**Background**
We make pet products and sell them through a large retail chain, which reopens our prices every year. Owners away from home want to see their pet, talk to it, and be sure that nobody watches when they are back. We need a pan and tilt pet camera with a powered visor. It stands on a shelf and looks like a small astronaut with ear covers.

**Goals**
- Follow a walking pet: at least 300° of pan at 20°/s, and 30° of tilt at 15°/s, of which 20° is downward.
- Show a view at least 65° wide, and a second view magnified at least 1.5 times, both in 1080p, by day and in the dark.
- Carry sound both ways.
- Block the camera's view with the visor, by itself, wherever the head points. A hand that pushes the visor must do no harm.
- Allow every motor and circuit board to be replaced without breaking a part.

**Constraints**
- 20,000 a year. Works cost is at most 32 euros, tooling apart.
- All movement stays within a circle of 120 mm and a height of 140 mm. Mass is at most 400 g.
- Supply is a 5 V, 10 W wall adapter with a USB-C plug.
- A 1/4-20 socket to ISO 1222 takes stands and wall or ceiling brackets.
- Fixed to a bracket, it survives 1 N m twisting the body at the end of its pan, 0.5 N m twisting the head at the end of its tilt, and 30 N pressed down on the head.
- Standing loose, it stays upright on a 10° slope.
- It runs all day indoors, among dust and hair, in rooms up to 35 °C.

# The design

**What a pet and a hand ask of it**

The motors' own work is small: a few hundred grams, turned slowly. The hard loads come from hands. A twist of 1 N m at a stop 34 mm from the axis is 29 N. A twist of 0.5 N m on the head, stopped at 13.5 mm, is 37 N. No cheap geared motor should see these, so pan and tilt get solid stops at both ends, and the head's weight must not rest on a motor shaft.

**One centre for head and visor**

The head is a ball of 83 mm, cut flat at the sides and hung between two cheeks. The visor is a larger ball, 94 mm outside, on the same axis. With the axis 79.5 mm above the table, the top is at 126.5 mm. A visor pivot 10 mm higher would need a radius about 8 mm larger to pass the head's lower front, and the top would reach 144 mm, over the limit.

A single arm would save a cheek, but its root would take 30 N at about 37 mm, or 1.1 N m. Two cheeks take 15 N each.

To shut, the visor turns 85°. Even with the head 25° down, its edge ends about 3 mm below the large lens surround.

**Two lenses instead of a zoom**

A zoom lens needs length and another drive. Two fixed M12 lenses, 3.6 and 6 mm, each on its own 1080p sensor, cost less and show both views at once. On a sensor about 5.6 mm wide, the short lens sees 2·atan(2.8/3.6) = 76°. The other magnifies 6/3.6 = 1.67 times. Ten slots round the face are lit, by white and infrared lamps behind them. The eleventh is open for the light sensor.

**Turning without cutting the wire**

All three axes use the same 5 V geared stepper, bought in one lot to hold the cost. I count on 0.03 N m at 100 steps/s.

On the pan axis a direct drive would be strong enough, but the motor would stand where the supply wires must pass. So the motor rides on the turning deck, and its 18-tooth pinion walks round a fixed 36-tooth wheel on a hollow post. At 22°/s of pan the motor turns at 44°/s and gives 0.016 N m. Times 2 and 0.9 for the gears, that is 0.029 N m at the joint, against an estimated drag of 0.005.

A slip ring would allow endless turning, which nobody asks for. With ±175° of travel, a loose turn of high-flex wire above the post takes its place, with about 120 mm lying free.

A 15 x 24 x 5 ball bearing carries the deck. The deck hangs from the outer ring by a cap with three screws, so 30 N on the head puts 10 N on each. If someone leans to one side, a greased rib on the foot, 0.3 mm under the deck, backs it up.

**Carrying the head beside its motor**

The shells close round two acetal bushes with 24 mm journals, fixed in the cheeks. The pressure is 15 N over 24 x 2 mm, or 0.3 MPa. The tilt motor sits inside the head and turns itself against one bush. A rigid joint would make its shaft a third bearing, so a floating coupler of glass-filled PBT lies between them, with 0.5 mm of float each way.

The price is lost motion: 2 x 0.12/7.4 rad, or 1.9°, at the jaws, and 2 x 0.05/4 rad, or 1.4°, on the shaft's flats. At 20°/s the motor gives 0.025 N m, against an estimated 0.012.

**A visor that may be pushed**

A second head motor drives the visor through a nylon spindle in the other bush. A wave washer of 10 N/mm, squeezed by 0.8 mm, presses the visor against the spindle's end with 8 N. With a friction of 0.2 at mean radii of 3.8 and 6.4 mm it slips at 0.016 N m. That is three times the 0.0054 N m that the visor's weight needs, and half of the 0.032 N m that the motor gives at rest. A push therefore slips the clutch and spares the gears.

The visor's homing stop, its back edge on the cone, lies behind the clutch, so homing also corrects a slip. The other axes home on their stops too. None has an encoder, which serves the price.

**Heat and boards in a closed ball**

The main board sits behind the cameras, so no video crosses a joint. Only supply, control and sound climb one cheek and pass through the tilt bush. The loudspeaker goes in the back of the cone, below the visor.

I estimate 2.3 W in the head. Twenty slots in its back, in a low and a high row, let air rise past the board. An aluminium spreader screwed into the rear shell meets the processor's thermal pad as the head closes. A fan would add noise beside the microphone, and cost.

**Twenty-seven moulds**

At 20,000 a year injection moulding is the cheapest way to shells with bosses, ribs and keys in one piece. Printing or machining each would not meet 32 euros.
- Outer parts and deck are ABS, mostly 1.5 to 2 mm thick.
- Bushes, pan post and visor hubs are acetal, the spindle and pinion PA6.
- The chassis, next to the heat, is PC-ABS.
- The visor is polycarbonate made opaque with carbon black.

Walls are drafted. Slides are kept to the cone, cheeks, chassis and visor. Both cheeks come from one mould, as do both couplers, hubs, ear caps and ear discs. The brushed disc and the heat spreader are stamped. Motors, bearing, cameras, glass, speaker, shelf plate and screws are bought.

**Closing it, and opening it again**

The face is built on the front shell, and cameras, motors and main board on the chassis. The chassis is screwed in, the leads are plugged in, and the back goes on. Cheeks join head and cone. The deck is built with its bearing and motor and set on the post. Service loops let cone and head lie beside it while the leads go in. The visor slides over the cheeks, and hubs and screws fix it through the ears. The inlet board and bottom cover come last.

Ear discs and pads sit on peelable tape over the screws. Behind them every motor and board comes out by screws and plugs. The pan motor's pinion must first be pulled off its shaft.

**Checked against the brief**

*Movement.* Pan of 350° and tilt of 35°, 25° of it down: met. Speeds of 22 and 20°/s: met on the torque above, with drags still to be measured.

*Views.* 76° and 1.67 times: met. Night range and sound: to be tested.

*Visor.* It covers both lenses at every tilt. Through smoked plastic I expect the picture to show, most of all in infrared, so the visor is moulded in polycarbonate made opaque with carbon black. Whether that blocks the picture, and the clutch's slip: to be tested.

*Repair.* Met for the boards and the two head motors. That the pressed pinion comes off the pan motor unharmed is to be tested.

*Size.* The ears sweep at most 108 mm, and the height is 126.5 mm, with or without the shelf plate: met.

*Mass.* Estimated at 330 to 350 g, and at most 368 g with the shelf plate's 18 g. That is only 8% under the 400 g, so the parts and wires have to be summed and the first samples weighed.

*Supply.* Three motors take 6.9 W, the head 2.3 W and the infrared lamps 0.75 W, together 9.95 W. The 1 W loudspeaker and the white lamps (0.15 W) make it 11.1 W, over the 10 W: missed as the model stands. Firmware must let no more than two motors run at once, a rule it still lacks. That takes off 2.3 W and leaves 8.8 W.

*Bracket socket.* A flanged brass insert, pressed in from inside, has 5.5 mm of 1/4-20 thread that starts 1.2 mm above the pads' soles. Whether that depth and recess suit ISO 1222 isn't shown, and has to be checked against the standard.

*Hand loads.* The foot's pan stop sees about 18 MPa at its root, and the tilt stop about 12 MPa of contact pressure. Bending at the tilt stop's root, the pressed tripod insert and the screwed joints behind them are not proven. They have to be worked out, and all three loads are to be tested.

*Slope.* With the centre of mass an estimated 58 mm up and the pads' edges 28 mm out, it tips at about 26°: met without ballast. Yet 3.2 N x 28/126.5 means that 0.7 N at the top tips it. It is that light, and a bold cat can drop it on a child below. So a round steel plate comes with every camera and counts towards the 32 euros. At 48 mm across and 1.2 mm thick it fits between the pads, in the gap under the foot, and doesn't raise the camera. The owner first turns it tight into the foot's socket and marks on its edge where the cable leaves. Then he takes it off, fixes it to the shelf with three wood screws, the mark to the back, and turns the foot down onto its stud. How hard a push or twist it holds is to be tested, and where an owner leaves it off, the risk stays open: the buyer has to be asked whether he wants ballast or a wider foot as well.

*Heat.* In a room at 35 °C I estimate 80 °C at the board, exactly where the thermistor stops motors and lamps. There is no margin: missed on that estimate, which is itself to be tested. By that figure it stops on a hot day, and an open visor then can't shut, so firmware must shut it first. After dark the infrared lamps add up to 0.75 x 45/2.3, or 15 °C. So main board and lamps must together draw over 0.75 W less: each 0.1 W saved in the head lowers it by 45/23, or about 2 °C. How much more the head motors' own heat asks for, and which parts of the two boards can save it, has to be worked out.

*Dust.* There are lips and foam rings but no seals: to be tested. So is how long motors, gears and the pan's wire last when it runs all day.

*Cost.* Not costed: parts, moulding and assembly have to be added up against the 32 euros before release. One motor type, shared moulds, a wire loop and no encoders serve it.

I have yet to bring the thriftier main and LED boards and the two firmware rules into the model below, and I hold back its release for them.

design.py (build123d, millimetres) builds the pieces and their assembly, and ends with product, the parts list, where each made piece names the folder of its shop programs. Part 1 of 3:

FILE: design.py
"""Pan and tilt pet camera with a powered visor, in the colour"Light"."""

import math

from build123d import *


# ---------------------------------------------------------------- sizes
# Pieces of the base stand at their true height; those of the head, cheeks and visor have the ball's centre as origin.
WALL, DRAFT = 1.8, 1.0
CORNER = WALL / 2  # radius between walls, inside foot and cone
SHUT_OFF = 3  # lean of a window's edges where the mould's halves shut on each other
GATE_POCKET, GATE_DEPTH = 4, 0.6  # room for a gate's vestige
BOSS, PILOT, CLEAR, HEAD_ROOM = 5.2, 2.05, 2.9, 5.6  # for 2.6 mm thread-forming screws
SMALL_BOSS, SMALL_PILOT, SMALL_CLEAR = 4.2, 1.6, 2.3  # for 2 mm thread-forming screws
BOARD_T, BOARD_HOLE = 1.0, 2.2

# Axes
AXIS_Z = 79.5
PAN_RANGE, TILT_RANGE, VISOR_RANGE = [-175, 175], [-10, 25], [-16, 85]  # to home, the visor opens past its raised place until its back edge lies on the cone
PAN_SPEED, TILT_SPEED, VISOR_SPEED = 22, 20, 25  # degrees a second

# Geared stepper 24BYJ48
MOTOR_D, MOTOR_L, MOTOR_OFFSET, MOTOR_EARS, EAR_T = 24, 19, 8, 31, 0.8
MOTOR_PILOT, SHAFT_D, SHAFT_FLATS, SHAFT_L, FLATS_L = 8, 5, 3, 8, 6
SHAFT_GRIP = 0.09  # the pinion's socket is so much smaller than the shaft; the flats carry the torque
STEP_ANGLE, MOTOR_TORQUE, TORQUE_RATE, TOP_RATE = 5.625 / 64, 0.03, 100, 1000  # it gives so many N m at the first rate of steps a second, and none at the second
DRIVER_SHARE = 0.97  # of the 5 V reaches a winding through its MOSFET

# Foot
FOOT_R, FOOT_Z, FOOT_TOP = 43, 1.2, 13.6
PLATE_Z = 11.4  # top of the foot's plate
PAD_D, PAD_H = 10, 2
COVER_SCREWS = [(x, y) for x in (-24, 24) for y in (-24, 24)]
COVER_SEAT, COVER_TOP, COVER_BOSS_TOP = 4.4, 5.6, 13
COVER_GATE = (0, -16)
TRIPOD_D, TRIPOD_DEPTH = 6.35, 5.5  # tripod socket 1/4-20 UNC to ISO 1222, for a stand, wall or ceiling bracket
INSERT_D, INSERT_GRIP, INSERT_SEAT, INSERT_FLANGE = 8, 0.1, 6.4, (10, 1)
ANCHOR_R, ANCHOR_T, ANCHOR_SCREW_R, ANCHOR_STUD = 24, FOOT_Z, 17, 6  # shelf plate: a disc that turns freely between the pads and fills the gap under the cover; its stud stays clear of the socket's end
PAIR_D, PAIR_GRIP, PAIR_Z, FORK_AT = 1.2, 2.2, 36.5, (-2.5, 16.6)  # the power pair, and the slots that grip it on both sides of the pan joint
LOOP_R, LOOP_Z = 11, 31.5  # its loose turn over the retainer
EYE_R, EYE_SLIT = 2.7, 1  # its eye in the retainer, and the slit, narrower than a wire, through which it is pressed in
THRUST_R, STOP_R, STOP_ANGLE = 31, 35.6, 2.6
USB_W, USB_Z, USB_FACE = 9.4, (4.3, 7.9), 42.5  # opening for a USB Type-C receptacle, 8.94 x 3.26
INLET_Z = 7.7  # component face of the inlet board
INLET_SCREWS = [(-11.5, 33), (11.5, 33)]  # the tip of the pan motor's outer screw passes outside their bosses
INLET_OUTLINE = [(-15.5, 19, 1), (15.5, 19, 1), (15.5, 37.2, 1), (5.4, 39.6, 1), (5.4, 41.2), (-5.4, 41.2), (-5.4, 39.6, 1), (-15.5, 37.2, 1)]

# Pan drive
MODULE, WHEEL_TEETH, PINION_TEETH, BACKLASH = 0.8, 36, 18, 0.24
PAN_CENTRES = MODULE * (WHEEL_TEETH + PINION_TEETH) / 2
WHEEL_TOP, PINION_H = 17, 5.5
BEARING_BORE, BEARING_D, BEARING_W, BEARING_Z = 15, 24, 5, 19.5  # ball bearing 6802
BEARING_TOP = BEARING_Z + BEARING_W
SEAT_PLAY, SEAT_GRIP, SEAT_RIBS = 0.2, 0.08, 9  # each ring has play in its seat, and crush ribs centre it
POST_BORE, SHOULDER_D = 11.4, 17.4
POST_SCREW_R, RETAINER_SCREW_R, CAP_SCREW_R = 10, 5, 15.3
POST_SEAT = PLATE_Z - WALL - 0.8
CAP_Z, CAP_TOP = 22.8, 25.8
DECK_Z, DECK_R = 20, 47.3
PAN_SHAFT = (0, -PAN_CENTRES)
PAN_MOTOR_TURN = 125  # the motor's body is swung round its shaft, clear of ball and cone
PILLARS = [(x, y, z) for x in (-30.2, 30.2) for y, z in ((-19.6, 35), (19.6, 45))]  # and where the cone's bosses stand on them
PILLAR_FLOOR = 1.6
DRIVER_Z = 24
DRIVER_SCREWS, DRIVER_RESTS = [(-19, 30), (19, 30)], [(-9, 20.5), (9, 20.5)]
DRIVER_OUTLINE = [(-24, 18.6, 1), (24, 18.6, 1), (24, 35, 1), (21.8, 39.4, 1), (15.6, 39.4, 1), (15.6, 34.2, 1), (-24, 34.2, 1)]
RESET_AT, RESET_Z, RESET_HOLE = (18.8, 37.7), DRIVER_Z + BOARD_T + 0.6, 1.4  # the switch looks at a pinhole in the cone's back

# Where the leads plug in: (x, y) on the inlet and driver boards, (x, z) on the LED board.
# The main board's sockets stand round the rim of its open back, at (radius, angle), with their mouths outward; the leads come round its edge.
INLET_PLUG, LED_PLUG, RADIO_AT = (0, 23.7), (-8, -16), (-17.5, 0)
AERIAL_PLUG = (RADIO_AT[0] - 4.3, RADIO_AT[1] - 6.2)  # the radio module's own U.FL socket
DRIVER_PLUGS = {"speaker": (-20.2, 22.6), "pan": (-12.3, 22.6), "power": (FORK_AT[0], 24.4), "supply": (7, 22.6), "signals": (17.2, 22.6)}
MAIN_PLUGS = {"signals": (22.4, 11.5), "tilt": (23.4, 41), "tele": (21.5, 90), "visor": (23.4, 139), "lights": (24.4, 221), "wide": (21.5, 270), "microphone": (23.4, 319), "supply": (22.4, 343)}
PLUG_H, RIM_WAY, HARNESS_D = 4.4, 29.9, 1.5
LAMP_PLUG_H, LAMP_PITCH, LAMP_WIRE_D = 2, 0.8, 0.4  # JST SUR with AWG 32, a series of its own, so that this lead and the supply's can't be swapped

# Trim ring and cone
RING_R, RING_Z, RING_FLANGE = 50, 12.5, 1.5
RING_KEY, RING_KEY_R = 2, 46  # width and reach of the deck's key
CONE_R, CONE_LEAN = 48.8, 12.7
SCOOP_Y, SCOOP_Z, SCOOP_R, SCOOP_TURN = -44, 44, 110, 24.7  # the top is a hollow arc that rises toward the back
COLLAR_R = 32  # behind the cheeks the top levels off over this radius
CONE_EDGE, BOWL_R, BOWL_HOLE_R = 2.2, 42.3, 19.5

# Speaker, behind a flat niche in the cone's back
SPEAKER_D, SPEAKER_H, SPEAKER_RIM = 28, 5, 2.6  # its heights with the gasket squeezed
SPEAKER_Y, SPEAKER_Z, NICHE_R = 38.4, 37.2, 13.4
GRILLE_PITCH, GRILLE_HOLE = 3.4, 1.8

# Cheeks and trunnions
CHEEK_IN, CHEEK_OUT, CHEEK_R, CHEEK_WALL = 34.9, 39.4, 23.1, 1.6
NECK_W, NECK_IN, NECK_SHOULDER = 19, 27.5, 36.4
NECK_BLEND, DOME_BLEND = 2.5, 2  # from the cone's top up to a neck, and from the neck into its dome
NECK_Z = 46.5  # the necks stand in pockets of the cone
CHEEK_SCREW_X, CHEEK_SCREW_Y = 35.2, 5.9
JOURNAL_D, NOSE_D, BUSH_FLANGE_R = 24, 12.6, 14.5
BUSH_IN, NOSE_END, KEY_W, WAY_W, SLIT_W = 30.4, 39.85, 9, 6.6, 2.4
STOP_RIB, RUNNING_PLAY = 1.6, 0.3
BUSH_SCREWS, BUSH_SEAT, BUSH_BOSS_END = [(-8.7, 0), (8.7, 0)], 38.9, 32.2  # (y, z), and x of the heads' seat and the bosses' end

# Oldham coupler of each head motor. It floats 0.5 each way along the shaft's flats and, at right angles, between two jaws,
# and has 1.1 of end play: it passes torque only, and the trunnions carry the head.
COUPLER_X, COUPLER_L, COUPLER_W, COUPLER_H = 27.5, 4, 8.2, 5.3
COUPLER_FLOAT, COUPLER_PLAY = 0.5, 0.05
SKID_L = 8.6  # its two sides are drawn out into skids, longer than the jaws are apart, so that it goes in one way only
JAW_ROOT, JAW_W, SHAFT_ROOM = 32.1, 4, 34
TILT_JAW_W, TILT_JAW_PLAY = 7.4, 0.12  # the tilt bush's jaws are stiff: they have more play, and are wider to keep the lost motion small
COLLAR_D, COLLAR_END = 11.4, 33.4  # of the visor's spindle

# Head
BALL_R, FLAT_X, FLAT_DRAFT, SHELL_WALL, LIP = 41.5, 34.3, 0.7, 2.0, 1.5
FRONT_Y = -27.7
INSIDE_Y = FRONT_Y + WALL
SHELL_SCREWS = [(x, z) for x in (-26.4, 26.4) for z in (-24.9, 24.9)]
CHASSIS_SCREWS = [(x, z) for x in (-10, 10) for z in (-30.5, 30.5)]
CHASSIS_Y = -6.3  # its front face
MOTOR_X = 25  # flange faces of the tilt and visor motors
CHASSIS_X, MOTOR_BOSS_L = MOTOR_X - EAR_T, 6
MAIN_Y, MAIN_R, POST_ROW = 23.2, 27.5, 20.5
MAIN_SCREWS = [(x, z) for x in (-12.5, 12.5) for z in (-POST_ROW, POST_ROW)]
CHIP_W, CHIP_H, THERMAL_T = 10, 0.85, 1.5
SPREADER_Y = MAIN_Y + BOARD_T + CHIP_H + 0.75 * THERMAL_T  # its boss squeezes the pad by 25%
SPREADER_W, SPREADER_L, SPREADER_T, SPREADER_CORNER = 49, 36, 1.21, 17
EMBOSS_D, EMBOSS_H = 14, 2.7
SPREADER_BACK = SPREADER_Y + EMBOSS_H + SPREADER_T
SPREADER_SCREWS = [(0, -13.5), (0, 13.5)]
VENTS, VENT_W, VENT_Z = [4.8, 8.4, 12, 15.6, 19.2], 2, (12, 30)  # x of the slots on each side, low and high in the ball's back
LEAD_NOTCHES = [(-20.5, -23), (20.5, -23)]  # for the leads from the face
SHELF_Z, SHELF_L = 25.9, 12  # for the antenna

# Face
PLATE_T, PLATE_R = 1.6, 26.9
FACE_Y = FRONT_Y - PLATE_T
FACE_RING_R, BEAD_R, CREST_Y, SERRATIONS = 30.8, 28.6, -30.3, 84
TAB_W, TAB_Y, PINHOLE_X = 14.5, -30.8, 23.5
DISC_R, DISC_T = 20.8, 0.76
TELE_X, TELE_D, LENS_COLLAR_R, WIDE_X, WIDE_D, BEZEL_Y = -10.4, 25, 14.7, 13.7, 12.2, -31.6
SLOT_R, SLOT_ARC, SLOT_ANGLES, OPEN_SLOT = 25.1, 16.4, range(30, 360, 30), 270
LIT_SLOTS = [a for a in SLOT_ANGLES if a != OPEN_SLOT]
STAKE_R, STAKE_D, STAKE_HEAD = 28.4, 1.5, (2.4, 0.6)
PLATE_PEGS = [(6, -12), (6, 12)]
GLASS_T, TELE_GLASS, WIDE_GLASS = 0.7, (15, -24.4), (9.2, -30)  # diameter and front face
FOAM_D, FOAM_BORE, FOAM_T, FOAM_FITTED = 15, 9, 2, 1.4
HOLDER_SCREWS = 20  # M12 lens holder
MIC_X, MIC_D, MIC_H = 25.2, 5, 2.6
LED_Y, LED_R, LED_SCREWS = -22, 28.3, [(2, -18.3), (2, 18.3)]

# Visor and ears
VISOR_R, VISOR_WALL, VISOR_EDGE = 47, 1.5, 21.2  # both its edges are planes that pass so far from the axis
VISOR_FRONT = 19  # raised, the front edge leans forward by this
VISOR_WRAP = 85  # angle between front and back edge
VISOR_IN, VISOR_FLOOR, DISH_R = 40.2, 41.8, 15.8
RIM_IN, RIM_OUT, RIM_CREST, RIM_LIP = 17.4, 22.6, 45.1, 40.4
RIM_SEAMS, SEAM_W, SEAM_DEPTH = (30, 150), 0.4, 0.15  # a fine seam crosses the rim on each side, so many degrees round
SPINDLE_D, HUB_D, HUB_FLATS, HUB_ROOT = 9.6, 6.2, 5, 38.7
WASHER_BORE, WASHER_D, WASHER_T, WASHER_GAP, WAVES = 11, 14.5, 0.12, 0.7, 3
EAR_FLOOR, EAR_WELL_R, EAR_BOSS_R, EAR_KEY = 43.2, 7.6, 8.9, 1.1
HUB_TOP, EAR_SEAT, HEX_AF, HEX_TOP = 45.3, 46.2, 8, 48.2
EAR_R, EAR_IN, EAR_OUT, EAR_DISC_R, EAR_DISC_X, EAR_DISC_T = 16.3, 45, 51.5, 9, 49.2, 1.2
EAR_DISC_FLAT = EAR_DISC_R - 0.4  # on the disc's lower rim, so that its gate's vestige clears the cap


# ---------------------------------------------------------------- features
def tan(degrees):
    return math.tan(math.radians(degrees))


def polar(radius, degrees):
    return radius * math.cos(math.radians(degrees)), radius * math.sin(math.radians(degrees))


def motor_torque(speed):
    """N m that a motor gives at this speed of its shaft, in degrees a second."""
    return DRIVER_SHARE * MOTOR_TORQUE * (TOP_RATE - speed / STEP_ANGLE) / (TOP_RATE - TORQUE_RATE)


def about_z(x=0, y=0):
    """Plane of a profile (radius, z) that turns about an upright axis."""
    return Plane((x, y, 0), (1, 0, 0), (0, -1, 0))


def about_y(x=0, z=0):
    """Plane of a profile (radius, y) that turns about an axis from front to back."""
    return Plane((x, 0, z), (0, 0, 1), (-1, 0, 0))


def about_x(y=0, z=0):
    """Plane of a profile (radius, x) that turns about an axis from side to side."""
    return Plane((0, y, z), (0, 0, 1), (0, 1, 0))


def facing(y):
    """Sketch plane (x, z) at y, looking to the front."""
    return Plane.XZ.offset(-y)


def face_up(builder):
    """A sketch's one face, turned so that it extrudes along its plane's normal."""
    face = builder.sketch.face()
    return face if face.normal_at().Z > 0 else -face


def figure(corners):
    """A closed figure; a third number rounds that corner."""
    with BuildSketch() as sketch:
        Polygon(*[c[:2] for c in corners], align=None)
        for x, y, radius in (c for c in corners if len(c) == 3):
            fillet(sketch.vertices().sort_by_distance((x, y, 0))[0], radius)
    return face_up(sketch)


def sector(inner, outer, middle, arc):
    """Part of a ring."""
    with BuildSketch() as sketch:
        Circle(outer)
        Circle(inner, mode=Mode.SUBTRACT)
        Polygon((0, 0), *[polar(2 * outer, middle + arc * (k / 4 - 0.5)) for k in range(5)], align=None, mode=Mode.INTERSECT)
    return face_up(sketch)


def double_d(diameter, flats):
    """A round section with two flats, across x."""
    with BuildSketch() as sketch:
        Circle(diameter / 2)
        Rectangle(flats, diameter + 1, mode=Mode.INTERSECT)
    return face_up(sketch)


def turn(profile, about=about_z, at=((0, 0),), mode=Mode.ADD):
    """Revolves a profile (radius, height) at each place."""
    section = figure(profile) if isinstance(profile, list) else profile
    for place in at:
        plane = about(*place)
        revolve(plane * section, Axis(plane.origin, plane.y_dir), mode=mode)


def peg(diameter, tip, root, draft=DRAFT):
    """Profile of a boss or pocket that has this diameter at its tip and widens toward its root."""
    return [(0, tip), (diameter / 2, tip), (diameter / 2 + abs(root - tip) * tan(draft), root), (0, root)]


def bore(diameter, mouth, end, lead=0.3):
    """Profile of a straight hole with a lead-in chamfer at its mouth."""
    step = math.copysign(lead, end - mouth)
    return [(0, mouth), (diameter / 2 + lead, mouth), (diameter / 2, mouth + step), (diameter / 2, end), (0, end)]


def pilot(diameter, mouth, end):
    """Profile of a drafted pilot hole for a thread-forming screw, which has this diameter 3 mm down."""
    way = math.copysign(1, end - mouth)
    radius = lambda depth: diameter / 2 + (3 - depth) * tan(0.55)
    return [(0, mouth), (radius(0) + 0.3, mouth), (radius(0.3), mouth + 0.3 * way), (radius(abs(end - mouth)), end), (0, end)]


def rib(plane, start, end, height, thickness=1.1, mode=Mode.ADD):
    """A drafted rib that stands on the plane between two points; a negative height hangs it under the plane."""
    a, b = plane.from_local_coords(start), plane.from_local_coords(end)
    across = Plane(a, plane.z_dir.cross(b - a), b - a)
    root = thickness / 2 + abs(height) * tan(0.6)
    extrude(across * figure([(-root, 0), (root, 0), (thickness / 2, height), (-thickness / 2, height)]), (b - a).length, dir=across.z_dir, mode=mode)


def crush_ribs(diameter, side, root, tip):
    """Half-round ribs with tapered ends, on a post (side 1) or in a bore (side -1), which grip a ring of this diameter."""
    centres = [polar((diameter + side * SEAT_GRIP) / 2 - side * 0.6, 360 * (k + 0.25) / SEAT_RIBS) for k in range(SEAT_RIBS)]
    turn([(0, root), (0.6, root), (0.6, tip - 0.8), (0.3, tip), (0, tip)], at=centres)


def gear(teeth):
    """Involute spur teeth, pressure angle 20 degrees, one of them on +x."""
    pitch = MODULE * teeth / 2
    base, root, tip = pitch * math.cos(math.radians(20)), pitch - 1.25 * MODULE, pitch + MODULE
    involute = lambda r: math.degrees(math.sqrt(r * r / base**2 - 1) - math.acos(base / r))
    half = lambda r: 90 / teeth - math.degrees(BACKLASH / 4 / pitch) + involute(pitch) - involute(r)
    start = max(base, root + 0.3)
    flank = [start + (tip - start) * f for f in (0, 0.1, 0.3, 0.6, 1)]
    with BuildSketch() as sketch:
        with BuildLine():
            for a in (360 * k / teeth for k in range(teeth)):
                b = a + 360 / teeth
                for side in (-1, 1):
                    Spline(*[polar(r, a + side * half(r)) for r in flank])
                Line(polar(tip, a - half(tip)), polar(tip, a + half(tip)))
                ThreePointArc(polar(start, a + half(start)), polar(root, (a + b) / 2), polar(start, b - half(start)))
        make_face()
    return face_up(sketch)


POST_SCREWS = [polar(POST_SCREW_R, a) for a in (30, 150, 270)]
RETAINER_SCREWS = [polar(RETAINER_SCREW_R, a) for a in (90, 210, 330)]
CAP_SCREWS = [polar(CAP_SCREW_R, a) for a in (60, 180, 300)]
STAKES = [polar(STAKE_R, a) for a in (45, 135, 225, 315)]
CHEEK_SCREWS = [(x, y) for x in (-CHEEK_SCREW_X, CHEEK_SCREW_X) for y in (-CHEEK_SCREW_Y, CHEEK_SCREW_Y)]
CAMERA_SCREWS = [(x, z * HOLDER_SCREWS / 2) for x in (TELE_X, WIDE_X) for z in (-1, 1)]
HEAD_MOTOR_SCREWS = [(MOTOR_OFFSET, z * MOTOR_EARS / 2) for z in (-1, 1)]
SPEAKER = Pos(0, SPEAKER_Y, SPEAKER_Z) * Rot(DRAFT - 90, 0, 0)  # its face, with +z to the back
PAN_MOTOR = Pos(*PAN_SHAFT, DECK_Z) * Rot(0, 0, PAN_MOTOR_TURN) * Rot(0, 180, 0)
PAN_MOTOR_SCREWS = [tuple((PAN_MOTOR * Pos(x * MOTOR_EARS / 2, MOTOR_OFFSET)).position)[:2] for x in (-1, 1)]


# ---------------------------------------------------------------- foot
def pan_stop(inner, angle, root, tip):
    """One of the two lugs that together take up 10 degrees of the turn."""
    lean = abs(tip - root) * tan(DRAFT)
    loft([Plane.XY.offset(z) * sector(inner + less, STOP_R - less, angle, 2 * (STOP_ANGLE - math.degrees(less / STOP_R))) for z, less in ((root, 0), (tip, lean))])


def socket_notch(start, end):
    """The notch in the foot's wall for the power socket, from one y to another"""
    half, top = USB_W / 2, USB_Z[1]
    mouth = half + top * tan(SHUT_OFF)
    return Solid.extrude(facing(start) * figure([(-mouth, 0), (mouth, 0), (half, top, 1), (-half, top, 1)]), (0, end - start, 0))


def make_foot():
    under, hole = PLATE_Z - WALL, BEARING_BORE / 2 + 0.1
    with BuildPart() as foot:
        turn([(FOOT_R - 1.9, FOOT_Z), (FOOT_R, FOOT_Z, 1.4), (FOOT_R - 0.2, FOOT_TOP), (FOOT_R - 1.8, FOOT_TOP), (FOOT_R - 1.9, PLATE_Z, CORNER),
              (hole + 0.4, PLATE_Z), (hole, PLATE_Z - 0.4), (hole, under), (FOOT_R - 2.05, under, CORNER)])
        # greased thrust rib, 0.3 under the deck, and the pan stop
        top = DECK_Z - WALL - 0.3
        turn([(THRUST_R - 0.7, PLATE_Z), (THRUST_R + 0.7, PLATE_Z), (THRUST_R + 0.55, top), (THRUST_R - 0.55, top)])
        pan_stop(THRUST_R, 270, PLATE_Z, top - 0.4)
        # bosses for cover, post and inlet board, and ribs
        turn(peg(BOSS, COVER_TOP, under), at=COVER_SCREWS)
        turn(peg(BOSS, COVER_BOSS_TOP, PLATE_Z), at=COVER_SCREWS)
        turn(peg(4.6, POST_SEAT, under), at=POST_SCREWS)
        turn(peg(SMALL_BOSS, INLET_Z + BOARD_T, under), at=INLET_SCREWS)
        turn(peg(SMALL_BOSS, PLATE_Z + 1.8, PLATE_Z), at=INLET_SCREWS)
        for a in (0, 180, 210, 255, 285, 330):
            rib(Plane.XY.offset(under), polar(14, a), polar(FOOT_R - 1.5 if a not in (210, 330) else 29, a), -2.8)
        # jaws that relieve the inlet board's plug of the power pair's twist
        for x in (-PAIR_GRIP / 2 - 0.6, PAIR_GRIP / 2 + 0.6):
            rib(Plane.XY.offset(under), (x, 9), (x, 13), -3.6, 1.2)
        turn(pilot(PILOT, COVER_TOP, COVER_BOSS_TOP), at=COVER_SCREWS, mode=Mode.SUBTRACT)
        turn(peg(CLEAR, POST_SEAT, PLATE_Z, 0), at=POST_SCREWS, mode=Mode.SUBTRACT)
        turn(pilot(SMALL_PILOT, INLET_Z + BOARD_T, PLATE_Z + 1.8), at=INLET_SCREWS, mode=Mode.SUBTRACT)
        # the driver reaches the cone's screws through these
        turn(peg(6.4, under, PLATE_Z, 0), at=[p[:2] for p in PILLARS], mode=Mode.SUBTRACT)
        # facet, pocket and notch for the power socket
        extrude(Plane.YZ * figure([(USB_FACE + 0.05, 0), (USB_FACE + 3, 0), (USB_FACE + 3, 15), (USB_FACE - 0.12, 15)]), 10, both=True, mode=Mode.SUBTRACT)
        extrude(Plane.XY.offset(FOOT_Z) * figure([(-5.8, 38), (5.8, 38), (5.8, 41.5), (-5.8, 41.5)]), under - FOOT_Z, taper=DRAFT, mode=Mode.SUBTRACT)
        add(socket_notch(FOOT_R - 3, FOOT_R + 1), mode=Mode.SUBTRACT)
    return foot.part


def make_bottom_cover():
    """Closes the foot from below"""
    edge, top, tongue = FOOT_R - 2.1, FOOT_Z + WALL, USB_W / 2
    with BuildPart() as cover:
        turn([(0, FOOT_Z), (edge, FOOT_Z), (edge - 0.05, USB_Z[0] - 0.3), (edge - 0.35, USB_Z[0]), (edge - 1.2, USB_Z[0]), (edge - 1.3, top), (0, top)])
        # the tongue fills the foot's notch under the socket
        extrude(Plane.XY.offset(FOOT_Z) * figure([(-tongue, edge - 1), (tongue, edge - 1), (tongue, USB_FACE - 0.1), (-tongue, USB_FACE - 0.1)]), USB_Z[0] - FOOT_Z, taper=DRAFT)
        # screw wells under the pads; each cup takes a boss of the foot
        turn([(0, top), (6.4, top), (5.6, top + 0.6), (4.2, top + 0.6), (4, COVER_TOP + 0.8), (2.95, COVER_TOP + 0.8), (2.7, COVER_TOP), (0, COVER_TOP)], at=COVER_SCREWS)
        turn([(0, FOOT_Z), (PAD_D / 2 + 0.3, FOOT_Z), (PAD_D / 2 + 0.2, PAD_H), (HEAD_ROOM / 2, PAD_H), (HEAD_ROOM / 2 - 0.1, COVER_SEAT), (CLEAR / 2, COVER_SEAT),
              (CLEAR / 2, COVER_TOP), (0, COVER_TOP)], at=COVER_SCREWS, mode=Mode.SUBTRACT)
        # boss for the tripod insert, ribbed to the four screws
        turn(peg(INSERT_D + 2 * WALL, INSERT_SEAT, top))
        for x, y in COVER_SCREWS:
            rib(Plane.XY.offset(top), (0.15 * x, 0.15 * y), (0.9 * x, 0.9 * y), 2.4)
        turn(bore(INSERT_D - INSERT_GRIP, INSERT_SEAT, FOOT_Z), mode=Mode.SUBTRACT)
        # the gate is sunk in a dimple, over which the wall keeps its thickness
        turn(peg(GATE_POCKET + WALL, top + GATE_DEPTH, top, 60), at=[COVER_GATE])
        turn(peg(GATE_POCKET, FOOT_Z + GATE_DEPTH, FOOT_Z, 45), at=[COVER_GATE], mode=Mode.SUBTRACT)
        # recess for the rating label, and vents
        with BuildSketch(Plane.XY.offset(FOOT_Z)):
            with Locations((0, 26)):
                RectangleRounded(30, 16, 2)
        extrude(amount=0.3, mode=Mode.SUBTRACT)
        with BuildSketch(Plane.XY.offset(FOOT_Z)):
            for radius in (25, 29, 33):
                for a in (0, 180, 270):
                    add(sector(radius, radius + 1.6, a, 44))
        extrude(amount=WALL, mode=Mode.SUBTRACT)
    return cover.part


def make_pan_post():
    """Hollow post for the pan bearing, with the fixed wheel"""
    seat, spigot, inner, web = (BEARING_BORE - SEAT_PLAY) / 2, BEARING_BORE / 2, POST_BORE / 2, WHEEL_TOP - 1.6
    with BuildPart() as post:
        extrude(Plane.XY.offset(PLATE_Z) * gear(WHEEL_TEETH), WHEEL_TOP - PLATE_Z)
        turn([(0, PLATE_Z), (11.8, PLATE_Z), (11.7, web), (0, web)], mode=Mode.SUBTRACT)
        turn([(0, PLATE_Z - WALL), (spigot - 0.4, PLATE_Z - WALL), (spigot - 0.05, PLATE_Z - WALL + 0.4), (spigot + 0.05, web), (SHOULDER_D / 2, WHEEL_TOP), (SHOULDER_D / 2, BEARING_Z),
              (seat, BEARING_Z), (seat, BEARING_TOP - 0.4), (seat - 0.4, BEARING_TOP), (0, BEARING_TOP)])
        crush_ribs(BEARING_BORE, 1, BEARING_Z, BEARING_TOP - 0.5)
        turn(peg(5.6, PLATE_Z, web), at=POST_SCREWS)
        turn([(0, PLATE_Z - WALL), (inner + 0.1, PLATE_Z - WALL), (inner, web), (inner + 0.16, BEARING_TOP), (0, BEARING_TOP)], mode=Mode.SUBTRACT)
        turn(peg(SMALL_BOSS - 0.2, BEARING_TOP, web), at=RETAINER_SCREWS)
        turn(pilot(SMALL_PILOT, BEARING_TOP, web), at=RETAINER_SCREWS, mode=Mode.SUBTRACT)
        turn(pilot(PILOT, PLATE_Z, WHEEL_TOP), at=POST_SCREWS, mode=Mode.SUBTRACT)
    return post.part


def make_retainer():
    """Clamps the bearing's inner ring. The power pair leaves through its rounded eye, which is slit so that no plug has to pass it"""
    top = BEARING_TOP + WALL
    with BuildPart() as retainer:
        with BuildSketch(Plane.XY.offset(BEARING_TOP)) as plan:
            Circle(SHOULDER_D / 2)
            Circle(EYE_R, mode=Mode.SUBTRACT)
            Rectangle(EYE_SLIT, SHOULDER_D, align=(Align.CENTER, Align.MAX), mode=Mode.SUBTRACT)
            fillet([v for v in plan.vertices() if v.Y < -EYE_SLIT], 0.8)
        extrude(amount=WALL)
        fillet(retainer.faces().sort_by(Axis.Z)[-1].edges(), 0.4)
        with BuildSketch(Plane.XY.offset(BEARING_TOP)):
            for a in (30, 150, 270):
                add(sector(POST_BORE / 2 - 1.2, POST_BORE / 2, a, 56))
            Rectangle(EYE_SLIT, SHOULDER_D, align=(Align.CENTER, Align.MAX), mode=Mode.SUBTRACT)
        extrude(amount=-1.2)
        turn(peg(SMALL_CLEAR, BEARING_TOP, top, 0), at=RETAINER_SCREWS, mode=Mode.SUBTRACT)
    return retainer.part


# ---------------------------------------------------------------- turning body
def make_deck():
    """Carries the cone on the pan bearing"""
    under, ledge, seat = DECK_Z - WALL, DECK_Z - RING_FLANGE, BEARING_D / 2
    with BuildPart() as deck:
        turn([(seat - 1.1, under), (42.9, under), (43.1, ledge - WALL), (DECK_R, ledge - WALL), (DECK_R, ledge - 0.3), (DECK_R - 0.3, ledge), (44.8, ledge), (44.6, DECK_Z),
              (seat + 1.9, DECK_Z), (seat + 1.8, CAP_Z), (seat - 1.1, CAP_Z)])
        turn(peg(SMALL_BOSS + 0.4, CAP_Z, DECK_Z), at=CAP_SCREWS)
        turn(peg(SMALL_BOSS, WHEEL_TOP + 0.6, under), at=CAP_SCREWS)
        turn(bore(BEARING_D + SEAT_PLAY, CAP_Z, BEARING_Z), mode=Mode.SUBTRACT)
        crush_ribs(BEARING_D, -1, BEARING_Z, CAP_Z - 0.4)
        turn(pilot(SMALL_PILOT, CAP_Z, WHEEL_TOP + 0.6), at=CAP_SCREWS, mode=Mode.SUBTRACT)
        # hollow pillars, each with a cup for a boss of the cone
        for x, y, top in PILLARS:
            a = math.degrees(math.atan2(y, x))
            if x > 0 or y > 0:  # the motor stands in the fourth rib's place
                rib(Plane.XY.offset(DECK_Z), polar(seat + 1, a), (x, y), 2.8)
            turn(peg(8.2, top + 0.8, DECK_Z, 0.7), at=[(x, y)])
            turn(peg(HEAD_ROOM, top - PILLAR_FLOOR, under, 0.7), at=[(x, y)], mode=Mode.SUBTRACT)
            turn(peg(BOSS + 0.2, top, top + 0.8, 20), at=[(x, y)], mode=Mode.SUBTRACT)
            turn(peg(CLEAR, top - PILLAR_FLOOR, top, 0), at=[(x, y)], mode=Mode.SUBTRACT)
        # pan motor
        turn(peg(BOSS, DECK_Z - 5.7, under), at=PAN_MOTOR_SCREWS)
        turn(pilot(PILOT, DECK_Z, DECK_Z - 5.7), at=PAN_MOTOR_SCREWS, mode=Mode.SUBTRACT)
        turn(bore(MOTOR_PILOT + 0.1, DECK_Z, under), at=[PAN_SHAFT], mode=Mode.SUBTRACT)
        # driver board: two bosses, and two rests under its sockets
        turn(peg(SMALL_BOSS, DRIVER_Z, DECK_Z), at=DRIVER_SCREWS)
        turn(pilot(SMALL_PILOT, DRIVER_Z, under + 0.9), at=DRIVER_SCREWS, mode=Mode.SUBTRACT)
        turn(peg(2, DRIVER_Z, DECK_Z), at=DRIVER_RESTS)
        # this rib keeps the speaker up in the cone's guides
        rib(Plane.XY.offset(DECK_Z), (0, SPEAKER_Y - 3), (0, SPEAKER_Y - 0.4), SPEAKER_Z - SPEAKER_D / 2 - DECK_Z - 0.05, 1.4)
        # fork that grips the power pair ahead of its plug
        x, y = FORK_AT
        loft([Plane.XY.offset(z) * figure([(x + i * w, y + k * t) for i, k in ((-1, -1), (1, -1), (1, 1), (-1, 1))]) for z, w, t in ((DECK_Z, 3.2, 1.15), (PAIR_Z + 1.7, 3, 0.95))])
        half = PAIR_GRIP / 2
        slot = [(-half - 0.4, 1.7), (-half, 1), (-half, -1), (half, -1), (half, 1), (half + 0.4, 1.7)]
        extrude(facing(y) * figure([(x + u, PAIR_Z + v) for u, v in slot]), 2, both=True, mode=Mode.SUBTRACT)
        # key that clocks the trim ring
        rib(Plane.XY.offset(ledge), (0, 2 - RING_KEY_R), (0, -RING_KEY_R), RING_FLANGE, RING_KEY)
        # lug of the pan stop
        pan_stop(THRUST_R + 1.4, 90, under, FOOT_TOP + 0.4)
    return deck.part


def make_bearing_cap():
    """Clamps the bearing's outer ring in the deck"""
    with BuildPart() as cap:
        with BuildSketch(Plane.XY.offset(CAP_Z)) as plan:
            Circle(BEARING_D / 2 + 1.9)
            with Locations(*CAP_SCREWS):
                Circle(2.7)
            fillet([v for v in plan.vertices() if abs(math.hypot(v.X, v.Y) - BEARING_D / 2 - 1.9) < 0.01], 2)
            with Locations(*CAP_SCREWS):
                Circle(SMALL_CLEAR / 2, mode=Mode.SUBTRACT)
            Circle(BEARING_D / 2 - 1.1, mode=Mode.SUBTRACT)
        extrude(amount=CAP_TOP - CAP_Z)
        turn(bore(BEARING_D + SEAT_PLAY, CAP_Z, BEARING_TOP), mode=Mode.SUBTRACT)
    return cap.part


def make_pan_pinion():
    """Pressed on the pan motor's flats; the foot's plate, 0.6 below, keeps it from coming off"""
    with BuildPart() as pinion:
        extrude(gear(PINION_TEETH), PINION_H)
        turn(peg(7.2, PINION_H + 0.5, PINION_H, 0))
        extrude(double_d(SHAFT_D - SHAFT_GRIP, SHAFT_FLATS - SHAFT_GRIP), FLATS_L, mode=Mode.SUBTRACT)
        chamfer(pinion.faces().sort_by(Axis.Z)[-1].inner_wires()[0].edges(), 0.3)
        # cored beside the flats, for an even wall
        for a in (0, 180):
            loft([sector(3.2, 4.8, a, 80), Plane.XY.offset(4) * sector(3.3, 4.7, a, 77)], mode=Mode.SUBTRACT)
    return pinion.part


def make_trim_ring():
    ledge, inside = DECK_Z - RING_FLANGE, CONE_R - 2
    with BuildPart() as ring:
        turn([(RING_R - 1.7, RING_Z), (RING_R + 0.05, RING_Z, 0.7), (RING_R - 0.5, DECK_Z, 0.7), (inside, DECK_Z), (inside - 0.4, DECK_Z + 1.4), (45.2, DECK_Z + 1.4),
              (45, ledge), (RING_R - 2.2, ledge)])
        # keyway at the front, and at the back a pocket for the cone's gate, which the cone's edge covers
        with BuildSketch(Plane.XY.offset(ledge)):
            with Locations((0, -RING_KEY_R - 0.3)):
                Rectangle(RING_KEY + 0.4, 3, align=(Align.CENTER, Align.MIN))
        extrude(amount=2 * RING_FLANGE, taper=-DRAFT, mode=Mode.SUBTRACT)
        with BuildSketch(Plane.XY.offset(DECK_Z)):
            with Locations((0, CONE_R)):
                RectangleRounded(GATE_POCKET, 1.4, 0.3, align=(Align.CENTER, Align.MAX))
        extrude(amount=-GATE_DEPTH, mode=Mode.SUBTRACT)
    return ring.part


def cone_body(inset):
    """The cone with its scooped top, less an even layer."""
    radius = lambda z: CONE_R - (z - DECK_Z) * tan(CONE_LEAN) - inset / math.cos(math.radians(CONE_LEAN))
    hollow = Vector(SCOOP_Y, SCOOP_Z + SCOOP_R)
    crest = hollow + Vector(polar(SCOOP_R + COLLAR_R, SCOOP_TURN - 90))
    with BuildPart() as cone:
        turn([(0, DECK_Z), (radius(DECK_Z), DECK_Z), (radius(65), 65), (0, 65)], lambda x, y: Plane.YZ)
        with BuildSketch(Plane.YZ):
            with BuildLine():
                scoop = CenterArc(hollow, SCOOP_R + inset, -96, SCOOP_TURN + 6)
                collar = CenterArc(crest, COLLAR_R - inset, 90, SCOOP_TURN)
                Polyline(collar @ 0, (60, (collar @ 0).Y), (60, 70), ((scoop @ 0).X, 70), scoop @ 0)
            make_face()
        extrude(amount=60, both=True, mode=Mode.SUBTRACT)
        side = cone.faces().filter_by(GeomType.CONE).edges()
        fillet([e for e in side if min(v.Z for v in e.vertices()) > DECK_Z + 1], max(CONE_EDGE - inset, 0.4))
    return cone.part


def neck_plan(inset, inner=NECK_IN):
    """Section of a cheek's neck, less an even layer."""
    half = NECK_W / 2 - inset
    with BuildSketch() as plan:
        with BuildLine():
            face = ThreePointArc((NECK_SHOULDER - 0.6 * inset, -half), (CHEEK_OUT - 0.1 - inset, 0), (NECK_SHOULDER - 0.6 * inset, half))
            wider = half + (NECK_SHOULDER - inner) * tan(DRAFT)
            Polyline(face @ 1, (inner, wider), (inner, -wider), face @ 0)
        make_face()
        fillet(plan.vertices().group_by(Axis.X)[-1], max(1.8 - inset, 0.4))
    return face_up(plan)


def ball(radius, z=0, mode=Mode.ADD):
    """A sphere on the pan axis, with its seam at the back."""
    with Locations(Pos(0, 0, z) * Rot(0, 0, 90)):
        Sphere(radius, mode=mode)


def niche(grow):
    """The hollow in the cone's back whose flat floor is the speaker's grille, with an even layer round it."""
    radius, rise = NICHE_R + grow, 30
    with BuildPart() as hollow:
        with BuildSketch(Plane(SPEAKER).offset(WALL - grow)):
            Circle(radius)
            Polygon((radius, 0), (-radius, 0), (-radius - rise * tan(DRAFT), -rise), (radius + rise * tan(DRAFT), -rise), align=None)
        extrude(amount=15)
    return hollow.part


def cone_room(wall):
    """The room inside the cone: under the top, outside the bowl, and round the niche and the cheeks' pockets."""
    floor = NECK_Z - wall
    with BuildPart() as room:
        add(cone_body(wall))
        ball(BOWL_R + wall, AXIS_Z, Mode.SUBTRACT)
        fillet(room.edges(Select.NEW), CORNER)
        add(niche(wall), mode=Mode.SUBTRACT)
        half, inner = NECK_W / 2 + 0.4 + 0.8 * wall, NECK_IN - 0.2 - 0.8 * wall
        for side in (-1, 1):
            section = figure([(-half, floor), (half, floor), (half + 0.35, floor + 20), (-half - 0.35, floor + 20)])
            extrude(Plane.YZ.offset(side * inner) * section, side * 20, mode=Mode.SUBTRACT)
    return room.part


def speaker_guide(side, z):
    """Section of one of the two channels that the speaker slides up into; their draft wedges its gasket against the grille."""
    more = (z - SPEAKER_Z) * tan(0.6)
    wall, lip, tip = SPEAKER_D / 2 + 0.15, SPEAKER_Y - SPEAKER_RIM, SPEAKER_D / 2 - 2
    corners = [(wall - more, 46), (wall - more, lip + more), (tip - more, lip + more), (tip - more, lip - 1.4 - more), (wall + 1.3 + more, lip - 1.4 - more), (wall + 1.3 + more, 46)]
    return Plane.XY.offset(z) * figure([(side * x, y) for x, y in corners])


def make_cone():
    with BuildPart() as room:
        add(cone_room(WALL))
        # bosses for the deck's screws, tied to the wall
        for x, y, z in PILLARS:
            turn(peg(BOSS, z, 60), at=[(x, y)], mode=Mode.SUBTRACT)
            rib(Plane.XY.offset(60), (x, y), (1.3 * x, 1.3 * y), z + 1.5 - 60, mode=Mode.SUBTRACT)
        # guides and top stop for the speaker
        for side in (-1, 1):
            loft([speaker_guide(side, z) for z in (SPEAKER_Z - 5, 60)], mode=Mode.SUBTRACT)
        rib(Plane.XY.offset(60), (0, SPEAKER_Y - 6), (0, SPEAKER_Y + 1), SPEAKER_Z + SPEAKER_D / 2 + 0.05 - 60, mode=Mode.SUBTRACT)
    with BuildPart() as cone:
        add(cone_body(0))
        for a in (0, 180):  # the top sweeps up to each neck
            extrude(Plane.XY.offset(NECK_Z).rotated((0, 0, a)) * neck_plan(0.1, NECK_IN - 8), 13)
            fillet(cone.edges(Select.NEW), NECK_BLEND)
        add(room.part, mode=Mode.SUBTRACT)
        ball(BOWL_R, AXIS_Z, Mode.SUBTRACT)
        turn(peg(2 * BOWL_HOLE_R, 30, 44, 0), mode=Mode.SUBTRACT)
        for x, y, z in PILLARS:
            turn(pilot(PILOT, z, z + (10 if y < 0 else 8.2)), at=[(x, y)], mode=Mode.SUBTRACT)
        # niche, grille and the reset switch's pinhole
        add(niche(0), mode=Mode.SUBTRACT)
        with BuildSketch(Plane(SPEAKER)):
            Circle(GRILLE_HOLE / 2)
            for ring in (1, 2, 3):
                with PolarLocations(ring * GRILLE_PITCH, 6 * ring):
                    Circle(GRILLE_HOLE / 2)
        extrude(amount=WALL + 1, dir=(0, 1, 0), mode=Mode.SUBTRACT)
        turn(peg(RESET_HOLE, RESET_AT[1], CONE_R, 1), about_y, [(RESET_AT[0], RESET_Z)], Mode.SUBTRACT)
        # pockets for the cheeks
        for a in (0, 180):
            floor = Plane.XY.offset(NECK_Z).rotated((0, 0, a))
            loft([floor * neck_plan(-0.1, NECK_IN - 0.1), floor.offset(14) * neck_plan(-0.27, NECK_IN - 0.27)], mode=Mode.SUBTRACT)
        # the harness's plugs drop through the bowl's hole, and its wires slide along this slot into the right pocket
        extrude(Plane.XY.offset(38) * figure([(15, -2.6), (37.8, -2.6, 1), (37.8, 2.6, 1), (15, 2.6)]), 11, mode=Mode.SUBTRACT)
        turn(peg(CLEAR, NECK_Z - WALL, NECK_Z, 0), at=CHEEK_SCREWS, mode=Mode.SUBTRACT)
    return cone.part


def cheek_body(inset):
    """Dome and neck of the right cheek, less an even layer."""
    with BuildPart() as cheek:
        if inset:
            dome = [(16 - 0.25 * inset, CHEEK_OUT - inset, 12 - inset), (CHEEK_R + 1.3 - 2.12 * inset, CHEEK_IN)]
        else:
            dome = [(16, CHEEK_OUT, 12), (CHEEK_R - 0.15, CHEEK_IN + 0.8, 0.6), (CHEEK_R, CHEEK_IN)]
        turn([(0, CHEEK_IN), (0, CHEEK_OUT - inset), *dome], about_x)
        extrude(Plane.XY.offset(NECK_Z - AXIS_Z) * neck_plan(inset), AXIS_Z - NECK_Z - 8)
        if not inset:
            fillet([e for e in cheek.edges() if e.geom_type in (GeomType.BSPLINE, GeomType.HYPERBOLA)], DOME_BLEND)
    return cheek.part


def head_room():
    """What the cheeks leave free for the head."""
    with BuildPart() as room:
        ball(BOWL_R)
        Box(2 * CHEEK_IN, 100, 100, mode=Mode.INTERSECT)
    return room.part


def make_cheek():
    bottom, inside, socket = NECK_Z - AXIS_Z, CHEEK_OUT - CHEEK_WALL, JOURNAL_D / 2 + 0.1
    with BuildPart() as room:
        add(cheek_body(CHEEK_WALL))
        # screw bosses on both sides of the harness's way
        for side in (-1, 1):
            block = figure([(side * WAY_W / 2, bottom - 2), (side * 12, bottom - 2), (side * 12, bottom + 7.9), (side * WAY_W / 2, bottom + 7.9)])
            extrude(Plane.YZ.offset(CHEEK_OUT) * block, CHEEK_SCREW_X - 2.4 - CHEEK_OUT, taper=DRAFT, mode=Mode.SUBTRACT)
            # the harness is pressed in between these ribs before the cheek goes on
            rib(Plane.YZ.offset(CHEEK_OUT), (side * (HARNESS_D - 0.05), bottom + 5), (side * (WAY_W / 2 + 0.5), bottom + 5), -4.4, mode=Mode.SUBTRACT)
    with BuildPart() as cheek:
        add(cheek_body(0))
        add(room.part, mode=Mode.SUBTRACT)
        add(head_room(), mode=Mode.SUBTRACT)
        # socket for the bush, open below between the two ribs that key it
        with BuildSketch(Plane.YZ.offset(CHEEK_IN + 0.1)):
            Circle(socket + 1.1)
            Circle(socket, mode=Mode.SUBTRACT)
            with Locations((0, -10.5)):
                Rectangle(KEY_W, 6.4)
            with Locations((0, -10.5)):
                Rectangle(WAY_W, 8, mode=Mode.SUBTRACT)
        extrude(amount=inside + 0.2 - CHEEK_IN)
        turn(bore(NOSE_D + 0.2, inside, CHEEK_OUT), about_x, mode=Mode.SUBTRACT)
        # sunk seat for the bush's screws, behind the visor
        turn(peg(22.4, BUSH_SEAT, CHEEK_OUT, 20), about_x, mode=Mode.SUBTRACT)
        turn(peg(SMALL_CLEAR, inside, BUSH_SEAT, 0), about_x, BUSH_SCREWS, Mode.SUBTRACT)
        turn(pilot(PILOT, bottom, bottom + 6.8), at=CHEEK_SCREWS[2:], mode=Mode.SUBTRACT)
    return cheek.part


def key_slot():
    """Takes the cheek's two ribs, and widens toward them."""
    half = KEY_W / 2 + 0.1
    section = figure([(-half, -14), (half, -14), (half, -6.7), (-half, -6.7)])
    return Solid.extrude_taper(Plane.YZ.offset(CHEEK_IN) * section, (CHEEK_OUT - CHEEK_WALL - CHEEK_IN, 0, 0), -SHUT_OFF)


def bush_cup():
    """What both trunnion bushes share: flange, journal, screw bosses, the slot that keys them and passes the harness, and the nose that takes a push on the ear."""
    journal, top, nose = JOURNAL_D / 2, CHEEK_OUT - CHEEK_WALL, NOSE_END
    flange = FLAT_X - SHELL_WALL - BUSH_FLANGE_R * tan(FLAT_DRAFT) - RUNNING_PLAY
    with BuildPart() as cup:
        turn([(journal - 1.5, BUSH_IN), (BUSH_FLANGE_R, BUSH_IN), (BUSH_FLANGE_R, flange), (journal, flange), (journal, CHEEK_IN), (journal - 0.05, top - 0.4), (journal - 0.45, top),
              (NOSE_D / 2, top), (NOSE_D / 2, nose - 0.3), (NOSE_D / 2 - 0.3, nose), (0, nose), (0, top - 1.5), (journal - 1.6, top - 1.5)], about_x)
        turn(peg(5.2, BUSH_BOSS_END, top - 1.5), about_x, BUSH_SCREWS)
        turn(pilot(SMALL_PILOT, top, BUSH_BOSS_END), about_x, BUSH_SCREWS, Mode.SUBTRACT)
        add(key_slot(), mode=Mode.SUBTRACT)
    return cup.part


def make_coupler():
    """The floating member between a head motor's flats and the jaws of the tilt bush or the visor's spindle"""
    slot = SHAFT_D + 2 * COUPLER_FLOAT
    with BuildPart() as coupler:
        with BuildSketch(Plane.YZ.offset(COUPLER_X)):
            RectangleRounded(COUPLER_W, SKID_L, 0.4)
            with GridLocations(1, COUPLER_H + SKID_L, 1, 2):
                RectangleRounded(slot, SKID_L, 0.6, mode=Mode.SUBTRACT)
            RectangleRounded(slot, SHAFT_FLATS + COUPLER_PLAY, 0.5, mode=Mode.SUBTRACT)
        extrude(amount=COUPLER_L)
        ends = coupler.faces().sort_by(Axis.X)
        chamfer(ends[0].inner_wires()[0].edges() + ends[-1].inner_wires()[0].edges(), 0.3)
    return coupler.part

def jaws(outer, root, width=JAW_W, play=COUPLER_PLAY):
    """Two jaws, with a lead-in, between which a coupler slides."""
    inner, tip = (COUPLER_W + play) / 2, COUPLER_X + 0.1
    for s in (-1, 1):
        sections = []
        for x, lead in ((tip, 0.3), (tip + 0.5, 0), (root, 0)):
            more = (x - tip) * tan(0.6)
            corners = [(inner + lead, -width / 2 - more), (outer + more, -width / 2 - more), (outer + more, width / 2 + more), (inner + lead, width / 2 + more)]
            sections.append(Plane.YZ.offset(x) * figure([(s * y, z) for y, z in corners]))
        loft(sections, ruled=True)


def spindle_sockets(end):
    """Cuts the free room round the motor shaft's end and, from the other side, the seat and pilot hole for a visor hub."""
    turn(peg(SHAFT_D + 2 * COUPLER_FLOAT + 0.2, JAW_ROOT, SHAFT_ROOM, 0), about_x, mode=Mode.SUBTRACT)
    extrude(Plane((HUB_ROOT, 0, 0), (0, 0, 1), (1, 0, 0)) * double_d(HUB_D + 0.2, HUB_FLATS + 0.2), end - HUB_ROOT, mode=Mode.SUBTRACT)
    turn(pilot(SMALL_PILOT, HUB_ROOT, SHAFT_ROOM), about_x, mode=Mode.SUBTRACT)


def harness_slit():
    """The harness is laid into the tilt bush through this slit in the journal's unloaded side."""
    section = figure([(-SLIT_W / 2, -16), (SLIT_W / 2, -16), (SLIT_W / 2, -10), (-SLIT_W / 2, -10)])
    return Solid.extrude_taper(Plane.YZ.offset(BUSH_IN) * section, (CHEEK_IN - BUSH_IN, 0, 0), -SHUT_OFF)


def make_tilt_bush():
    """Right trunnion: carries the head, holds the tilt motor's shaft still by its coupler, passes the harness and bears the tilt stops"""
    with BuildPart() as bush:
        add(bush_cup())
        turn(peg(8.8, JAW_ROOT, CHEEK_OUT - 2, 0.6), about_x)
        jaws(6.6, CHEEK_OUT - 2, TILT_JAW_W, TILT_JAW_PLAY)
        spindle_sockets(NOSE_END)
        add(harness_slit(), mode=Mode.SUBTRACT)
        with BuildSketch(Plane.YZ.offset(BUSH_IN)):
            add(sector(5, 20, 180 + sum(TILT_RANGE) / 2, TILT_RANGE[1] - TILT_RANGE[0]))
            for angle in TILT_RANGE:
                with Locations(polar(12, 180 + angle)):
                    Rectangle(12, STOP_RIB + 0.04, rotation=angle)
            Circle(JOURNAL_D / 2, mode=Mode.SUBTRACT)
        extrude(amount=2, mode=Mode.SUBTRACT)
    return bush.part


def make_visor_bush():
    """Left trunnion: the visor's spindle runs through it"""
    start = COLLAR_END + RUNNING_PLAY
    with BuildPart() as bush:
        add(bush_cup())
        turn(peg(NOSE_D + 0.4, start, CHEEK_OUT - 2, 0.6), about_x)
        inner = (SPINDLE_D + RUNNING_PLAY) / 2
        turn([(0, start), (inner + 0.3, start), (inner, start + 0.3), (inner - 0.07, NOSE_END), (0, NOSE_END)], about_x, mode=Mode.SUBTRACT)
    return bush.part


def make_visor_spindle():
    """Turned by the visor motor's coupler; the visor is pressed against its end"""
    radius, collar = SPINDLE_D / 2, COLLAR_D / 2
    with BuildPart() as spindle:
        turn([(0, JAW_ROOT), (collar, JAW_ROOT), (collar, COLLAR_END), (radius, COLLAR_END), (radius - 0.07, VISOR_IN - 0.3), (radius - 0.35, VISOR_IN), (0, VISOR_IN)], about_x)
        jaws(collar - 0.45, JAW_ROOT)
        spindle_sockets(VISOR_IN)
    return spindle.part


# ---------------------------------------------------------------- head
def half_ball(inset, side, face=0):
    """The front (-1) or back (1) half of the ball with its flat sides, less an even layer; the front ends at face."""
    flat = FLAT_X - inset
    with BuildPart() as half:
        with BuildSketch() as quarter:
            Circle(BALL_R - inset)
            with Locations((0, side * (abs(face) or 50) / 2)):
                Rectangle(50, abs(face) or 50, align=(Align.MIN, Align.CENTER), mode=Mode.INTERSECT)
        half.pending_faces.clear()
        turn(quarter.sketch, about_y)
        narrow = flat - 50 * tan(FLAT_DRAFT)
        extrude(figure([(-flat, 0), (flat, 0), (narrow, side * 50), (-narrow, side * 50)]), 50, both=True, mode=Mode.INTERSECT)
    return half.part


def seam(inset):
    """The ball's section at its seam, less an even layer."""
    with BuildSketch() as sketch:
        Circle(BALL_R - inset)
        Rectangle(2 * (FLAT_X - inset), 100, mode=Mode.INTERSECT)
    return face_up(sketch)


def wall_boss(place, width):
    """Section of a boss that is joined to the wall behind it."""
    with BuildSketch() as sketch:
        with Locations(Pos(*place) * Rot(0, 0, math.degrees(math.atan2(place[1], place[0]))) * Pos(5, 0)):
            SlotCenterToCenter(10, width)
    return face_up(sketch)


def make_front_shell():
    with BuildPart() as room:
        add(half_ball(SHELL_WALL, -1, INSIDE_Y))
        # bosses, ribs, tilt stop and microphone pocket
        for place in SHELL_SCREWS:
            extrude(facing(-26) * wall_boss(place, BOSS + 0.6), -26, taper=0.7, mode=Mode.SUBTRACT)
        turn(peg(BOSS, CHASSIS_Y, FRONT_Y, 0.7), about_y, CHASSIS_SCREWS, Mode.SUBTRACT)
        for x, z in CHASSIS_SCREWS:
            rib(facing(FRONT_Y), (x, z), (1.3 * x, 1.3 * z), FRONT_Y - CHASSIS_Y + 2, mode=Mode.SUBTRACT)
        rib(facing(FRONT_Y), (FLAT_X, 0), (BUSH_IN, 0), FRONT_Y + JOURNAL_D / 2 + 0.4, STOP_RIB, Mode.SUBTRACT)
        turn(peg(SMALL_BOSS, LED_Y, FRONT_Y), about_y, LED_SCREWS, Mode.SUBTRACT)
        turn(peg(MIC_D + 1.9, INSIDE_Y + MIC_H, FRONT_Y), about_y, [(MIC_X, 0)], Mode.SUBTRACT)
    with BuildPart() as shell:
        add(half_ball(0, -1, FRONT_Y))
        add(room.part, mode=Mode.SUBTRACT)
        # lip and trunnion seats
        with BuildSketch(facing(0)):
            add(seam(SHELL_WALL / 2 + 0.1))
            add(seam(SHELL_WALL), mode=Mode.SUBTRACT)
            Rectangle(100, 2 * BUSH_FLANGE_R + 2, mode=Mode.SUBTRACT)
        extrude(amount=-LIP)
        turn(peg(JOURNAL_D + RUNNING_PLAY, -40, 40, 0), about_x, mode=Mode.SUBTRACT)
        turn(pilot(PILOT, 0, -14), about_y, SHELL_SCREWS, Mode.SUBTRACT)
        turn(pilot(PILOT, CHASSIS_Y, -22.5), about_y, CHASSIS_SCREWS, Mode.SUBTRACT)
        turn(pilot(SMALL_PILOT, LED_Y, FRONT_Y + 0.95), about_y, LED_SCREWS, Mode.SUBTRACT)
        turn(bore(MIC_D - 0.3, INSIDE_Y + MIC_H, INSIDE_Y), about_y, [(MIC_X, 0)], Mode.SUBTRACT)
        # openings under the face plate
        with BuildSketch(facing(INSIDE_Y)):
            for x, diameter in ((TELE_X, 20.8), (WIDE_X, WIDE_GLASS[0] + 0.4), (MIC_X - 0.6, 3.2)):
                with Locations((x, 0)):
                    Circle(diameter / 2)
            with Locations(*STAKES):
                Circle(STAKE_D / 2 + 0.12)
            with Locations(*PLATE_PEGS):
                Circle(1.1)
            for a in SLOT_ANGLES:
                add(sector(SLOT_R - 0.05, PLATE_R + 0.05, a, SLOT_ARC + 0.2))
        extrude(amount=WALL, mode=Mode.SUBTRACT)
    return shell.part


def vents():
    """Air comes in through the lower row, under the visor's edge, rises past board, spreader and motors, and leaves through the upper row."""
    low, high = VENT_Z
    with BuildPart() as slots:
        with BuildSketch(facing(BALL_R)):
            with Locations(*[(i * x, k * (low + high) / 2) for x in VENTS for i in (-1, 1) for k in (-1, 1)]):
                SlotOverall(high - low, VENT_W + 0.3, rotation=90)
        extrude(amount=28, taper=0.6)
    return slots.part


def make_rear_shell():
    with BuildPart() as room:
        add(half_ball(SHELL_WALL, 1))
        for place in SHELL_SCREWS:
            extrude(facing(26) * wall_boss(place, 8.6), 26, taper=0.7, mode=Mode.SUBTRACT)
        turn(peg(SMALL_BOSS, SPREADER_BACK, 40), about_y, SPREADER_SCREWS, Mode.SUBTRACT)
    with BuildPart() as shell:
        add(half_ball(0, 1))
        add(room.part, mode=Mode.SUBTRACT)
        with BuildSketch(facing(0)):
            add(seam(SHELL_WALL / 2 - 0.05))
            add(seam(SHELL_WALL + 0.1), mode=Mode.SUBTRACT)
            Rectangle(100, 2 * BUSH_FLANGE_R + 1.6, mode=Mode.SUBTRACT)
        extrude(amount=-LIP - 0.15, mode=Mode.SUBTRACT)
        turn(peg(JOURNAL_D + RUNNING_PLAY, -40, 40, 0), about_x, mode=Mode.SUBTRACT)
        turn(peg(HEAD_ROOM - 0.3, SHELL_WALL, 30, 0.7), about_y, SHELL_SCREWS, Mode.SUBTRACT)
        turn(peg(CLEAR, 0, SHELL_WALL, 0), about_y, SHELL_SCREWS, Mode.SUBTRACT)
        turn(pilot(SMALL_PILOT, SPREADER_BACK, SPREADER_BACK + 7.4), about_y, SPREADER_SCREWS, Mode.SUBTRACT)
        add(vents(), mode=Mode.SUBTRACT)
    return shell.part


def boss_windows(mode):
    """The steel that forms the front of the motors' screw bosses reaches them through these."""
    inner, outer, depth = CHASSIS_X - MOTOR_BOSS_L - 0.5, CHASSIS_X - WALL + 0.35, MOTOR_OFFSET - CHASSIS_Y
    lean = depth * tan(SHUT_OFF)
    ends = [(CHASSIS_Y, inner - lean, outer + depth * tan(DRAFT), BOSS / 2 + lean), (MOTOR_OFFSET, inner, outer, BOSS / 2)]
    for s in (-1, 1):
        for _, z in HEAD_MOTOR_SCREWS:
            loft([facing(y) * figure([(s * a, z - half), (s * b, z - half), (s * b, z + half), (s * a, z + half)]) for y, a, b, half in ends], mode=mode)
